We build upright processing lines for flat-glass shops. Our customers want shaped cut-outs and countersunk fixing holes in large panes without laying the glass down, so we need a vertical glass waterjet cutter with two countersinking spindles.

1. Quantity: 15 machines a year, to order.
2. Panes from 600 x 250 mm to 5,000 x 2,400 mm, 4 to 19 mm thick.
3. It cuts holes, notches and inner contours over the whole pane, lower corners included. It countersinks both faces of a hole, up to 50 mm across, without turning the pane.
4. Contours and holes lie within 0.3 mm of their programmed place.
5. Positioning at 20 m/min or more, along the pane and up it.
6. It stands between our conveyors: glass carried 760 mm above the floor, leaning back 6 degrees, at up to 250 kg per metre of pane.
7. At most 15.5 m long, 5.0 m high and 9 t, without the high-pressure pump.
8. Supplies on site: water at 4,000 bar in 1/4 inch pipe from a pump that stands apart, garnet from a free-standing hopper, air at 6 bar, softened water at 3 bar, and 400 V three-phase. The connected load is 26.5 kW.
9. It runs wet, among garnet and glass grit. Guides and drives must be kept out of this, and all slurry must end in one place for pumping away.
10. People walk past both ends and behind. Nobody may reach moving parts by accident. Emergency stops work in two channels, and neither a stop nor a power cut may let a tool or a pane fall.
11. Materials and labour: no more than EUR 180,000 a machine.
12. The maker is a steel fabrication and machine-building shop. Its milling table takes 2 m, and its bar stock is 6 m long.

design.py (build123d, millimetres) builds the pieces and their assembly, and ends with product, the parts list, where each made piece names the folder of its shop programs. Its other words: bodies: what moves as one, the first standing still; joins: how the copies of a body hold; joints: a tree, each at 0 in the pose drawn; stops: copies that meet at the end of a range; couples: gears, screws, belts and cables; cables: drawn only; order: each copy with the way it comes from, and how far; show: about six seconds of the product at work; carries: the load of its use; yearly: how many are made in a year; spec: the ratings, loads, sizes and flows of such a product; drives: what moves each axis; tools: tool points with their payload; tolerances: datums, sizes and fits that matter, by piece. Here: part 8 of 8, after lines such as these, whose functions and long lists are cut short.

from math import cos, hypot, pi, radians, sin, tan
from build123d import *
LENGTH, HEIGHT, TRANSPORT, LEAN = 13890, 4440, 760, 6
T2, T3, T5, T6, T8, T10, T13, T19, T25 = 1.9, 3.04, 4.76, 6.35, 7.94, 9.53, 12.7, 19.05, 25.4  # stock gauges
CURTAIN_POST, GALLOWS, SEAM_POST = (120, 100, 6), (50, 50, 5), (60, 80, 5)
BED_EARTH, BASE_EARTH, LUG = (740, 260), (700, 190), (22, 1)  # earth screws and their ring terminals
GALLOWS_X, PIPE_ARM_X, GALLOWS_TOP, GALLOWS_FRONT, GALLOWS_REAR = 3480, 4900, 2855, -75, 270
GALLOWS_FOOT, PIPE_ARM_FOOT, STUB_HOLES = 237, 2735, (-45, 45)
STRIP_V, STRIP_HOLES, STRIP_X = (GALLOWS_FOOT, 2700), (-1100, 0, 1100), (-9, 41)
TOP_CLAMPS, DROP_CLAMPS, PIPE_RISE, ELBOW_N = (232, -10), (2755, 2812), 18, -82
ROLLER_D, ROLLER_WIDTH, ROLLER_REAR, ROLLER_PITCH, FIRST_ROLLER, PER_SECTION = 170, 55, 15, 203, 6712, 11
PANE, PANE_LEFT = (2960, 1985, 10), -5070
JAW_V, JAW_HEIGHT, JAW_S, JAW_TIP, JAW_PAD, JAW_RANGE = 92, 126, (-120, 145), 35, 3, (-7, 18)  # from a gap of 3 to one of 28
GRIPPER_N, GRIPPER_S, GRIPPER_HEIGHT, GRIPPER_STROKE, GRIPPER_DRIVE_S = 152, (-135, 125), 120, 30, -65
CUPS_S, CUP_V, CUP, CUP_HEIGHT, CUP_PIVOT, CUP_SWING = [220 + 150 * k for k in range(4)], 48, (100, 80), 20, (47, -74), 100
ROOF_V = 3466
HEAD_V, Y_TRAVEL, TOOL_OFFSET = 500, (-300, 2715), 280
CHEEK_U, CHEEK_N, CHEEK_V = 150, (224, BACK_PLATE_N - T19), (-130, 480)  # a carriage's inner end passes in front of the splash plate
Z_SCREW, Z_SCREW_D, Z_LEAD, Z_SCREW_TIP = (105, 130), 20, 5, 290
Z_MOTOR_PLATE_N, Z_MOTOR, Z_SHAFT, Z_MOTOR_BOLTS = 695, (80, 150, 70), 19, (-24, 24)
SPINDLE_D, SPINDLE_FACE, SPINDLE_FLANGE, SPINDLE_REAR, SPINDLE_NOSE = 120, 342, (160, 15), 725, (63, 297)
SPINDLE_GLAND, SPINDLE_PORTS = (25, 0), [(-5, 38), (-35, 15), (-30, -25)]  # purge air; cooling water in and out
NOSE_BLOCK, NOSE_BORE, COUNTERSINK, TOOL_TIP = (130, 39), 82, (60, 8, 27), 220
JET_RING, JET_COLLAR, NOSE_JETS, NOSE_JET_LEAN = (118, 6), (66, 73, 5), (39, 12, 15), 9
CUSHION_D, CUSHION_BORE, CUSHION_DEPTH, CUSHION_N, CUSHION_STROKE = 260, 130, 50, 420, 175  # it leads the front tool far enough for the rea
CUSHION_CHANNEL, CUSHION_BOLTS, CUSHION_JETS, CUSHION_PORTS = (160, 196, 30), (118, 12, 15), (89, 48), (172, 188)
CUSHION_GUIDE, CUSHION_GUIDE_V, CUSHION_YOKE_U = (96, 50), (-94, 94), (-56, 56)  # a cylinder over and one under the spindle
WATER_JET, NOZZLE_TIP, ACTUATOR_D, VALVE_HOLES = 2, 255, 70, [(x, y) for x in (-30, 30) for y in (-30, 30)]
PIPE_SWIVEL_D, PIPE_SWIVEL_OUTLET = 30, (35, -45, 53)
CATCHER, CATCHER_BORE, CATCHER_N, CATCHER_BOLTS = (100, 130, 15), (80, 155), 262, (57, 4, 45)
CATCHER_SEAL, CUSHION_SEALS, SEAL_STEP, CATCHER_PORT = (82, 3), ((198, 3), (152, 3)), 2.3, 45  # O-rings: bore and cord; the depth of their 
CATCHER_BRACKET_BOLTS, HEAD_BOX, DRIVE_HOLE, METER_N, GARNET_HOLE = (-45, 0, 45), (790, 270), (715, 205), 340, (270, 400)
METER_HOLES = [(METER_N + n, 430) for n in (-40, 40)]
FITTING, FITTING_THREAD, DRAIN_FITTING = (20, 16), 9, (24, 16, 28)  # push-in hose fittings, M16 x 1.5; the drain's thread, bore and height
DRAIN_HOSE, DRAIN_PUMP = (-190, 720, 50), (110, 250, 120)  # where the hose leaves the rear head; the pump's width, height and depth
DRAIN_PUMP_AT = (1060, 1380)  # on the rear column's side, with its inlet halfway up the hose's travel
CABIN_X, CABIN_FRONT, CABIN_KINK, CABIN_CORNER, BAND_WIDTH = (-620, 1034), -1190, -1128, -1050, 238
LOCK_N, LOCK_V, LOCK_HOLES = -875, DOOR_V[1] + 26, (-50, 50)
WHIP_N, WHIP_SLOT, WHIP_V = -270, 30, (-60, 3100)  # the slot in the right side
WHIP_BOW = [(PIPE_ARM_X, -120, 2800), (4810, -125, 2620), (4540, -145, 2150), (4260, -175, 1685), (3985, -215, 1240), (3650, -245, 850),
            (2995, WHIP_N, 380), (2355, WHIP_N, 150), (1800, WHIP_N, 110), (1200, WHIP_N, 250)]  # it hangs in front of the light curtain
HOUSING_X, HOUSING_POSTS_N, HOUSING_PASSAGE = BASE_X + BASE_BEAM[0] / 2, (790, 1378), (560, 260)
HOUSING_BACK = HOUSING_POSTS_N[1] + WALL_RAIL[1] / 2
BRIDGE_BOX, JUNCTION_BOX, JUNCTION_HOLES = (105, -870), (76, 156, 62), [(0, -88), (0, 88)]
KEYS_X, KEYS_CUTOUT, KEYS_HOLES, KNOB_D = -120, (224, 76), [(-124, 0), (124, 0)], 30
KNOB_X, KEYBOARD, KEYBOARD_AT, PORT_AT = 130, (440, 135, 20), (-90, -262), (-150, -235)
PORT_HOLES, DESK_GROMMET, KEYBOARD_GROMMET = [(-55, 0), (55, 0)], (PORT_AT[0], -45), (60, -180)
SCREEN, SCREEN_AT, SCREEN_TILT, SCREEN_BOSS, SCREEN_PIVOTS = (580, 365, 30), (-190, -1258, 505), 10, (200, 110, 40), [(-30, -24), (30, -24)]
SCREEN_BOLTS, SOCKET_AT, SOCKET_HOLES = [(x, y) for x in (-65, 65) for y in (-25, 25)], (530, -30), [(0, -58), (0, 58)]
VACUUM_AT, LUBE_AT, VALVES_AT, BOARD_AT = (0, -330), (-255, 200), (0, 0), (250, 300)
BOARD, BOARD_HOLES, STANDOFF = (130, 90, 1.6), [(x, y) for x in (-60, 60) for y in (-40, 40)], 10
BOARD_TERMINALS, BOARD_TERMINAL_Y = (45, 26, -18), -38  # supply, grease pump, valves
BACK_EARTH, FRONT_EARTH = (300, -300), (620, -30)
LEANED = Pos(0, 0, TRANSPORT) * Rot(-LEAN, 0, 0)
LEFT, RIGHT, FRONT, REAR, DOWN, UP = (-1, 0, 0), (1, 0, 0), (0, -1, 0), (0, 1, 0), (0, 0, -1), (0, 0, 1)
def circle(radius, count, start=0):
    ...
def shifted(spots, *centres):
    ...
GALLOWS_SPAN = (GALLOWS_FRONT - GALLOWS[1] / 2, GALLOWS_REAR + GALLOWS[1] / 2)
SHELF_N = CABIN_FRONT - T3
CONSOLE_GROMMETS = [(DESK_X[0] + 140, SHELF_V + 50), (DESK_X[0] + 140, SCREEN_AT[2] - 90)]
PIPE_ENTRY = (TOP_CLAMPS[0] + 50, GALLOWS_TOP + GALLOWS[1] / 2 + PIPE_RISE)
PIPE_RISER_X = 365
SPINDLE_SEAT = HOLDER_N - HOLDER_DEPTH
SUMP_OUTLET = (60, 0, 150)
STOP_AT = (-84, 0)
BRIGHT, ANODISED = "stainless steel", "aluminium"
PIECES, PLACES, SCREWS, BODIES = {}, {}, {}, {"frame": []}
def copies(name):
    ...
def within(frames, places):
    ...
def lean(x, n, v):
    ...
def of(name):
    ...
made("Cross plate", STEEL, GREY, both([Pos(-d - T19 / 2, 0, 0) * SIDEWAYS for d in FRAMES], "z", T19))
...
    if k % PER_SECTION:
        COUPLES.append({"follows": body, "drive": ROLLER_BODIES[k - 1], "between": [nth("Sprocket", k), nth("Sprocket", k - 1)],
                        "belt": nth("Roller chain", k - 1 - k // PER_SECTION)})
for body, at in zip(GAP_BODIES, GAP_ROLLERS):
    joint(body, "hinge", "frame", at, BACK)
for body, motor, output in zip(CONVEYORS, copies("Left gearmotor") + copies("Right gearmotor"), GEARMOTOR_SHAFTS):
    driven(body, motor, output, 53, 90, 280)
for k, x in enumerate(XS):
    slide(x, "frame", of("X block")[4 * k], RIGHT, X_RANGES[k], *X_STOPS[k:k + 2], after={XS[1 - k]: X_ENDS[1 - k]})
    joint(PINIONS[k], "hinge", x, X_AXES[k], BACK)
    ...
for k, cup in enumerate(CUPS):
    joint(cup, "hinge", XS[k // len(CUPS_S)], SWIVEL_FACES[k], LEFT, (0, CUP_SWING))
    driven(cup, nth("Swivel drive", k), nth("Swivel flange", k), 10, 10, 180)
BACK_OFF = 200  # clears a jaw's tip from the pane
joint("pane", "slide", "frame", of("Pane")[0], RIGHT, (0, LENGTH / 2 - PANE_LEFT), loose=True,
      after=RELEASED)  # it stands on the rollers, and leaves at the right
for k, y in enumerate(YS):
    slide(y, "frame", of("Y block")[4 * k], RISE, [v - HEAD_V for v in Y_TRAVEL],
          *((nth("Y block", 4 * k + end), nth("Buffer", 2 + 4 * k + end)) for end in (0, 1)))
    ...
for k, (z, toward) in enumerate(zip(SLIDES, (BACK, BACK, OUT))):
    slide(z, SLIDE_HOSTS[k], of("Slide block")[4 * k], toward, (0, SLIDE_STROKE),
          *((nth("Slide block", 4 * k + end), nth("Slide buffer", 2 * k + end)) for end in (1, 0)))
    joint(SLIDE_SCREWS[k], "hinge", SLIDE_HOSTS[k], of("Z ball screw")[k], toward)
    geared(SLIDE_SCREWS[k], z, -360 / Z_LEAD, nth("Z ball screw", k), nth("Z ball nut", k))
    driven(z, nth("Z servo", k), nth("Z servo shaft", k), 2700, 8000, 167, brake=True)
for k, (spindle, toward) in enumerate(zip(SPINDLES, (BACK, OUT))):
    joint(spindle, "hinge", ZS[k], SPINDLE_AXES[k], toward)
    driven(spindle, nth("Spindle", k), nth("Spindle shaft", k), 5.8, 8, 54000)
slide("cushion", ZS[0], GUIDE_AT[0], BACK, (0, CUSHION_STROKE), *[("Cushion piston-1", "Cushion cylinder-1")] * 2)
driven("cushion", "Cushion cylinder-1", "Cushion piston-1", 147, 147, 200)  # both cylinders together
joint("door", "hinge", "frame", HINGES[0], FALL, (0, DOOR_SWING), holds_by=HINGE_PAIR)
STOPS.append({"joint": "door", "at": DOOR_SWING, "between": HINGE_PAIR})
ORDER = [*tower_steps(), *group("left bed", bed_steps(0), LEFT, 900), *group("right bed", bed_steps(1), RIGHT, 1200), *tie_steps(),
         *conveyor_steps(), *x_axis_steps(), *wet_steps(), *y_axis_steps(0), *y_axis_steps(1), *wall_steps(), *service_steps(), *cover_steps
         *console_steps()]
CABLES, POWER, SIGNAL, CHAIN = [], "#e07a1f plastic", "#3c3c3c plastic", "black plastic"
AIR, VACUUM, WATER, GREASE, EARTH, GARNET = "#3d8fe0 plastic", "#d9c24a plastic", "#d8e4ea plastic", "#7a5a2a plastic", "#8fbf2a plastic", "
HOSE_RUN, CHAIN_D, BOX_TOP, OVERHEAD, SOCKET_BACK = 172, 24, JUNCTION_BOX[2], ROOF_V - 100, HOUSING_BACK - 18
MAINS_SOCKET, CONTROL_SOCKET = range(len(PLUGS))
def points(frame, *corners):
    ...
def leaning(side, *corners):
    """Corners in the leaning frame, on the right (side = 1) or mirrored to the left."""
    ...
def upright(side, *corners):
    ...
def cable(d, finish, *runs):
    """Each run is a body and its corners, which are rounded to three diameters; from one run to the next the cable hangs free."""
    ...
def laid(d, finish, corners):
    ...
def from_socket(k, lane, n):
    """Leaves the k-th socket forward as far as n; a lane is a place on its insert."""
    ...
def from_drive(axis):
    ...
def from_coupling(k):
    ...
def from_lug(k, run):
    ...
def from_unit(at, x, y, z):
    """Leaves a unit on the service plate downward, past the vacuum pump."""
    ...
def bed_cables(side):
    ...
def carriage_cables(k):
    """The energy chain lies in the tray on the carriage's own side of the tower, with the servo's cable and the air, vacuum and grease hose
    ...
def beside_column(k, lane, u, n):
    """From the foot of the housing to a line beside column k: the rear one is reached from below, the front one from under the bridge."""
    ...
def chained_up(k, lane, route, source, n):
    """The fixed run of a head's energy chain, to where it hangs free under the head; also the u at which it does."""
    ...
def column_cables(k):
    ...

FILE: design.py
def head_cables(k):
    """Each drive's cable runs unbroken from its socket; air and water go from the valve box through the cheek to the tools."""
    body, spindle, (n, v) = YS[k], ZS[k], HEAD_BOX

    def on(*corners):
        return points(HEADS_AT[k], *corners)

    def from_box(lane, u, *corners):
        dn, dv = circle(21, 8)[lane]
        return body, on((CHEEK_U + T19, n + dn, v + dv), (u, n + dn, v + dv), *corners)

    def from_cabinet(axis, lane, u, *corners):
        hole_n, hole_v = shifted(circle(11, 3), DRIVE_HOLE)[lane]
        fixed, outside = chained_up(k, 4 + lane, 9 + lane, from_drive(axis), hole_n)
        return fixed, (body, on((outside, hole_n, 120), (outside, hole_n, hole_v), (u, hole_n, hole_v), *corners))

    def spindle_back(u, v):
        return on((u, SPINDLE_REAR + 75, v), (u, SPINDLE_REAR + 28, v))

    plug_n, plug_u = Z_MOTOR_PLATE_N + T13 + Z_MOTOR[1] - 55, Z_SCREW[0] - Z_MOTOR[0] / 2 - 12
    cable(14, POWER, *from_cabinet(SPINDLES[k], 0, -20, (-20, 825, 160)), (spindle, spindle_back(*SPINDLE_GLAND)))
    for lane, (axis, lift) in enumerate(((spindle, 0), ("w", TOOL_OFFSET))[:2 - k], 1):
        cable(9, POWER, *from_cabinet(axis, lane, 15, (15, plug_n, Z_SCREW[1] + lift), (plug_u, plug_n, Z_SCREW[1] + lift)))
    purge, water_in, water_out = SPINDLE_PORTS  # the water cools the spindle on its way to the tool
    cable(6, AIR, from_box(6, -50, (-50, 825, 160)), (spindle, spindle_back(*purge)))
    cable(8, WATER, from_box(4, -80, (-80, 825, 160)), (spindle, spindle_back(*water_in)))
    jacket = spindle_back(*water_out)[::-1]
    if k:
        port_n, port, nose_n = CATCHER_N + T19 + CATCHER_PORT, CATCHER[0] / 2, SPINDLE_FACE - NOSE_BLOCK[1] / 2
        cable(8, WATER, (spindle, jacket + on((-110, SPINDLE_REAR + 75, 0), (-110, nose_n, 0), (-NOSE_BLOCK[0] / 2 - 2, nose_n, 0))))
        cable(8, WATER, from_box(2, 0, (0, 700, TOOL_OFFSET + 100), (0, port_n, TOOL_OFFSET + 100), (0, port_n, TOOL_OFFSET + port + 2)))
        (u, drop_n, _), pump, (_, height, depth) = DRAIN_HOSE, of("Drain pump")[0], DRAIN_PUMP
        drain = on((0, port_n, TOOL_OFFSET - port - DRAIN_FITTING[2]), (0, port_n, 125), (u, port_n, 125), (u, drop_n, 125), DRAIN_HOSE)
        inlet = points(pump, (0, height / 2 + 40, depth / 2), (0, height / 2, depth / 2))
        cable(22, WATER, (body, drain), ("frame", inlet))  # 2.05 m of suction hose hang in a loop between head and pump
        return
    port_n, outside, inlet = CUSHION_N - CUSHION_DEPTH + CUSHION_CHANNEL[2] / 2, CHEEK_U + T19 + 30, NOZZLE_TIP + 95
    for j, (u, v_port) in enumerate(circle(CUSHION_D / 2 + 2, 1, angle)[0] for angle in CUSHION_PORTS):
        out, v_out = -HOSE_RUN, -v_port * HOSE_RUN / u
        feed = (spindle, jacket + on((out, SPINDLE_REAR + 75, v_out), (out, SPINDLE_REAR + 35, v_out))) if j else from_box(3, out, (out, 760, 150 + v_out))
        cable(8, WATER, feed, ("cushion", on((out, 640, v_out), (out, port_n, v_out), (u, port_n, v_port))))
    (under, over), flank = CUSHION_GUIDE_V, -CUSHION_GUIDE[0] / 2
    cable(6, AIR, from_box(5, -110, (-110, 740, 170)), (spindle, on((-110, 560, over), (-110, 470, over), (flank, 470, over))))
    cable(6, AIR, (spindle, on((flank, 523, over), (-90, 523, over), (-90, 523, under), (flank, 523, under))))
    cable(6, AIR, from_box(2, -20, (-20, 800, 370)), ("w", on((0, 660, TOOL_OFFSET), (0, SPINDLE_SEAT + 75, TOOL_OFFSET))))
    cable(5, SIGNAL, (body, on((outside, n, v + JUNCTION_BOX[1] / 2), (outside, n, GARNET_HOLE[1]), (outside, METER_N + 28, GARNET_HOLE[1]))))
    (fixed, u), hopper = chained_up(k, 7, 12, from_coupling(3), n), METER_HOLES[0][1] + 100
    cable(12, GARNET, fixed, (body, on((u, n, 120), (u, n, hopper), (outside + 3, 500, hopper), (outside + 3, METER_N + 28, hopper))))
    cable(6, GARNET, (body, on((outside, METER_N - 28, GARNET_HOLE[1]), (outside, *GARNET_HOLE), (70, *GARNET_HOLE))),
          ("w", on((0, inlet, TOOL_OFFSET + 70), (0, inlet, TOOL_OFFSET + 40))))


def console_cables():
    def from_box(lane, x, n):
        dx, dn = circle(22, 8)[lane]
        return leaning(1, (BRIDGE_BOX[0] + dx, BRIDGE_BOX[1] + dn, ROOF_V), (BRIDGE_BOX[0] + dx, BRIDGE_BOX[1] + dn, ROOF_V - 60),
                       (x, BRIDGE_BOX[1] + dn, ROOF_V - 60), (x, n, ROOF_V - 60))

    def to_desk(lane):
        (x, v), (dx, dv) = CONSOLE_GROMMETS[0], circle(9, 5)[lane]
        return from_box(lane, x + dx, -1140 + dv) + leaning(1, (x + dx, -1140 + dv, v + dv), (x + dx, SHELF_N - 25, v + dv))

    laid(14, SIGNAL, from_socket(CONTROL_SOCKET, 13, 1300) + beside_column(0, 7, -BRIDGE_BOX[0], -BRIDGE_BOX[1]) + leaning(1, (*BRIDGE_BOX, ROOF_V)))
    laid(5, SIGNAL, to_desk(0) + points(KEYS_AT, (0, 65, -16), (0, KEYS_CUTOUT[1] / 2 - 1, -16)))
    laid(4, SIGNAL, to_desk(1) + points(KEYS_AT, (STOP_AT[0], 40, -46), (*STOP_AT, -46), (*STOP_AT, -17)))
    laid(4, SIGNAL, to_desk(2) + points(CONSOLE, (KNOB_X, -40, 55)) + points(of("Handwheel")[0], (0, KNOB_D / 2, -15)))
    under = to_desk(3) + points(CONSOLE, (*DESK_GROMMET, 30), (*DESK_GROMMET, -20))
    laid(4, SIGNAL, under + points(CONSOLE, (*KEYBOARD_GROMMET, -20), (*KEYBOARD_GROMMET, 16), (KEYBOARD_GROMMET[0], KEYBOARD_AT[1] + KEYBOARD[1] / 2, 16)))
    laid(4, SIGNAL, under + points(CONSOLE, (PORT_AT[0], PORT_AT[1] + 44, -20)))
    x, v = CONSOLE_GROMMETS[1]
    laid(8, SIGNAL, from_box(5, x, -1165) + leaning(1, (x, -1165, v), (x, SCREEN_AT[1] - 16, v)))
    (x, v), earth_x = SOCKET_AT, FRONT_EARTH[0] + 70
    laid(8, POWER, from_socket(MAINS_SOCKET, 11, 1300) + beside_column(0, 13, -x, 1140) + leaning(1, (x, -1140, v), (x, CABIN_FRONT, v)))
    laid(4, EARTH, from_socket(MAINS_SOCKET, 9, 1300) + beside_column(0, 14, -earth_x, 1140) + leaning(1, (earth_x, -1140, FRONT_EARTH[1]))
         + from_lug(len(FRAME_EARTHS) + 1, 48)[::-1])
    laid(5, SIGNAL, from_box(4, CABIN_X[0] + 50, LOCK_N)[:-1] + leaning(1, (CABIN_X[0] + 50, LOCK_N, LOCK_V), (CABIN_X[0], LOCK_N, LOCK_V)))


def service_cables():
    def terminal(x, run):
        return points(of("Valve board")[0], (x, BOARD_TERMINAL_Y - 4.5, BOARD[2] + 4.5), (x, BOARD_TERMINAL_Y - run, BOARD[2] + 4.5))

    supply, grease, valves = BOARD_TERMINALS
    laid(6, SIGNAL, terminal(supply, 900) + from_socket(CONTROL_SOCKET, 12, 1260)[::-1])
    laid(5, SIGNAL, terminal(grease, 90) + points(SERVICE_FACE, (LUBE_AT[0] + 60, BOARD_AT[1] + BOARD_TERMINAL_Y - 90, 14)))
    laid(8, SIGNAL, terminal(valves, 150) + points(SERVICE_FACE, (100, 115, 20), (100, VALVES_AT[1] + 55, 20)))
    laid(8, POWER, from_socket(MAINS_SOCKET, 10, 1283) + points(SERVICE_FACE, (-70, -520, 100), (-70, VACUUM_AT[1] - 75, 100)))
    laid(10, AIR, from_unit(VALVES_AT, 100, -55, 30) + from_coupling(0)[::-1])
    laid(8, POWER, from_socket(MAINS_SOCKET, 12, 1300) + upright(1, (SUMP_PUMP[0], 1200, 330), (*SUMP_PUMP[:2], 330), (*SUMP_PUMP[:2], SUMP_PUMP[2] + 180)))
    x, y, z = Vector(SUMP_PUMP) + Vector(SUMP_OUTLET)
    laid(16, WATER, upright(1, (x, y, z), (x, y, 380), (x, 1220, 380)) + from_coupling(2)[::-1])
    pump, (_, height, depth), (n, v) = of("Drain pump")[0], DRAIN_PUMP, DRAIN_PUMP_AT  # it sucks the catcher empty, into the sump
    laid(16, WATER, points(pump, (0, -height / 2, depth / 2), (0, -height / 2 - 70, depth / 2), (0, -height / 2 - 70, depth + 60))
         + leaning(1, (-330, n, 700), (-255, n, 400), (-255, n, -150)) + upright(-1, (255, 800, 330), (255, 470, 330), (255, 470, 260)))
    laid(8, AIR, from_unit(VALVES_AT, 60, -55, 30) + leaning(1, (-310, 1130, -60), (-310, 1130, v), (-310, n, v)) + points(pump, (0, 0, depth)))
    x, n = GALLOWS_X + GALLOWS[0] / 2 + 4, GALLOWS_SPAN[0] - 11  # the height sensor's cable follows the gallows
    laid(5, SIGNAL, from_socket(CONTROL_SOCKET, 11, 1330)
         + leaning(1, (370, 1200, 285), (370, 230, 285), (370, 160, 240), (x - 60, 160, 240), (x, 100, 240), (x, 100, GALLOWS_TOP), (x, n, GALLOWS_TOP),
                   (GALLOWS_X + 10, n, STRIP_V[1] + 60), (GALLOWS_X + 10, n, STRIP_V[1])))


def earth_wires():
    """From the mains socket to the tower's base, and from there to both beds and the socket panel."""
    laid(6, EARTH, from_socket(MAINS_SOCKET, 13, 1300) + upright(1, (290, 1200, 310), (290, 840, 310)) + from_lug(3, 70)[::-1])
    laid(6, EARTH, from_lug(0, 70) + upright(-1, (290, 840, 290), (290, 1200, 290)) + from_lug(len(FRAME_EARTHS), 50)[::-1])
    for side, k in ((-1, 1), (1, 4)):
        laid(6, EARTH, from_lug(k, 45) + upright(side, (600, BED_EARTH[0] + LUG[0] + 45, BED_EARTH[1])) + from_lug(k + 1, 45)[::-1])


def pressure_pipe():
    """Comes over the right wall to the elbow; from there a whip of 1/4 inch tube, 6.2 m long, hangs in a bow, and follows the nozzle on its swivel."""
    def marks(body, *rows):
        return [[body, list(lean(*at).position), list(lean(*way).position - LEANED.position)] for at, way in rows]

    (n, v), drop, (outlet,) = PIPE_ENTRY, GALLOWS_SPAN[0] - PIPE_RISE, points(of("Pipe swivel")[0], PIPE_SWIVEL_OUTLET)
    rise = leaning(1, (PIPE_RISER_X, HOUSING_BACK + 60, v), (PIPE_RISER_X, n, v), (HOUSING_X + 300, n, v), (3400, n, v + 50), (PIPE_ARM_X, n, v),
                   (PIPE_ARM_X, ELBOW_N + 34, v))
    laid(6.35, BRIGHT, rise)
    bow = [(at, Vector(after) - Vector(before)) for before, at, after in zip(WHIP_BOW, WHIP_BOW[1:], WHIP_BOW[2:])]
    through = marks("frame", ((PIPE_ARM_X, drop, v - PIPE_RISE - 20), DOWN), ((PIPE_ARM_X, drop, PIPE_ARM_FOOT), DOWN),
                    *((at, way.normalized()) for at, way in bow))
    through += marks("y1", ((900, WHIP_N, HEAD_V), (-0.8, 0, 0.6))) + [["w", list(outlet), list(LEFT)]]
    CABLES.append({"d": 6.35, "finish": BRIGHT, "through": through})


for k in range(2):
    bed_cables(2 * k - 1)
    carriage_cables(k)
    column_cables(k)
    head_cables(k)
console_cables()
service_cables()
earth_wires()
pressure_pipe()

# ---------------------------------------------------------------- the machine at work

STAND_OFF = 3
CUTTING = NOZZLE_TIP - PANE[2] - STAND_OFF


def convey(x):
    return {"pane": x, **dict.fromkeys(CONVEYORS, round(360 * x / (pi * ROLLER_D)))}


def feed(x):
    """Both carriages move the pane, and the rollers run with it."""
    return {**dict.fromkeys(XS, x), **convey(x)}


def lift(y):
    return dict.fromkeys(YS, y)


SHOW = [
    {"move": {**feed(3400), **lift(400)}, "seconds": 1.6},
    {"move": {"w": CUTTING}, "seconds": 0.4},
    {"move": feed(4000), "seconds": 0.5}, {"move": lift(1000), "seconds": 0.5}, {"move": feed(3400), "seconds": 0.5}, {"move": lift(400), "seconds": 0.5},
    {"move": {"w": 0, **lift(400 + TOOL_OFFSET)}, "seconds": 0.4},
    {"move": {"z1": TOOL_TIP - PANE[2] - 1, "z2": TOOL_TIP - 1, "cushion": 143, "s1": 1440, "s2": 1440}, "seconds": 0.7},  # both tighten their tools' threads
    {"move": {"z1": 0, "z2": 0, "cushion": 0, "s1": 2880, "s2": 2880}, "seconds": 0.5},
    {"move": {**feed(4700), **dict.fromkeys(CUPS[:2], CUP_SWING)}, "seconds": 0.7},  # a notch at the lower corner: two cups fold out of the catcher's way
    {"move": lift(-700), "seconds": 0.8}, {"move": {"w": CUTTING}, "seconds": 0.4},
    {"move": lift(-500), "seconds": 0.3}, {"move": feed(5050), "seconds": 0.5},
    {"move": {"w": 0, **lift(400)}, "seconds": 0.6},
    {"move": {**feed(7400), **lift(1500), **dict.fromkeys(CUPS[:2], 0)}, "seconds": 1.2},
    {"move": {**dict.fromkeys(JAWS, JAW_RANGE[1]), **dict.fromkeys(CUPS, CUP_SWING)}, "seconds": 0.3},
    {"move": {"x1": 7400 - BACK_OFF, "x2": 7400 + BACK_OFF}, "seconds": 0.3},
    {"move": {**dict.fromkeys(JAWS, 0), **dict.fromkeys(GRIPPERS, GRIPPER_STROKE)}, "seconds": 0.3},
    {"move": convey(8800), "seconds": 0.7},
]


def flow(bore, inlet, outlet):
    return {"of": "water", "bar": 3, "bore": bore, "in": [round(k, 1) for k in inlet.position], "out": [round(k, 1) for k in outlet.position]}


MOUTHS = within(PORTS, [Pos(0, 0, -FITTING_THREAD / 2)])

FLOWS = [flow(WATER_JET - 0.5, MOUTHS[0], of("Cushion face")[0] * Pos(CUSHION_JETS[0], 0, -WATER_JET)),  # the cushion
         flow(WATER_JET - 0.5, MOUTHS[2], of("Jet ring")[0] * Pos(NOSE_JETS[0], 0, -WATER_JET)),  # the nose block
         flow(4, MOUTHS[3], of("Drain fitting")[0] * Pos(0, 0, -FITTING_THREAD / 2))]  # the catcher

product = {
    "name": "Vertical glass waterjet cutter with two countersinking spindles",
    "yearly": 15,
    "pieces": PIECES,
    "bodies": BODIES,
    "joins": JOINS,
    "joints": JOINTS,
    "stops": STOPS,
    "couples": COUPLES,
    "drives": DRIVES,
    "tools": [{"on": "Cutting head-1", "at": list(lean(0, -NOZZLE_TIP, HEAD_V + TOOL_OFFSET).position), "payload_kg": 0},
              *({"on": nth("Countersink", k), "at": list(lean(0, side * TOOL_TIP, HEAD_V).position), "payload_kg": 3} for k, side in enumerate((-1, 1)))],
    # Supply, through the keyed sockets on the housing's back, from the cabinet, where each feeder has its breaker and overload trip:
    #   nine M23 sockets, 400 V three-phase, 28 A: one shielded hybrid cable each, with power, 24 V brake and encoder, runs unbroken from a
    #     drive to its motor: X1, X2 (2 kW), Y1, Y2 (3 kW), Z1, W, Z2 (0.75 kW), and the spindles S1, S2 (5.5 kW, 12 A)
    #   mains socket, 400 V three-phase, 16 A, 35 of 64 contacts: six conveyor inverters (0.37 kW), vacuum pump (0.55 kW); 230 V through a 30 mA RCD
    #     for sump pump and service socket; and the earth wires. Each mains cable has its earth core; the motor boxes and the panels with
    #     mains sockets have studs
    #   control socket, 24 V DC, 16 A: the two Y screw brakes (1.3 A each); on the fieldbus the four valve boxes, with the garnet meter, and the
    #     junction box, with screen, keys and door lock; valve board on RS-485 (valve terminal, grease pump); sensors, light grid and stop buttons
    # Air at 6 bar, softened water at 3 bar and garnet, blown from the free-standing hopper, come in by three hose couplings, and the sump
    # is pumped out by the fourth. The valve terminal shuts and regulates the air for the catcher's drain pump and for the valve boxes, which
    # switch each cylinder, cup, spindle purge and water feed; the cushion's air is set to suit the glass.
    # The free-standing pump feeds the pressure pipe at 4000 bar.
    # Three stop buttons, door lock and light curtains run in two channels to the cabinet's safety relay, which shuts the jet, takes the torque
    # off all drives and lets the brakes close; the vacuum stays on. After a stop or a loss of supply nothing starts until the relay is reset.
    "cables": CABLES,
    "order": ORDER,
    "tolerances": {"together": [["Column foot", "Front seat"], ["Column foot", "Rear seat"]]},  # the columns' dowel holes
    "show": SHOW,
    "carries": [{"on": copies("Tyre")[8:23], "newtons": 7400}],  # 250 kg a metre of pane
    "spec": {"size": [LENGTH, None, HEIGHT], "volts": 400, "watts": 26500, "flows": FLOWS,
             "grams": 7500000},
}
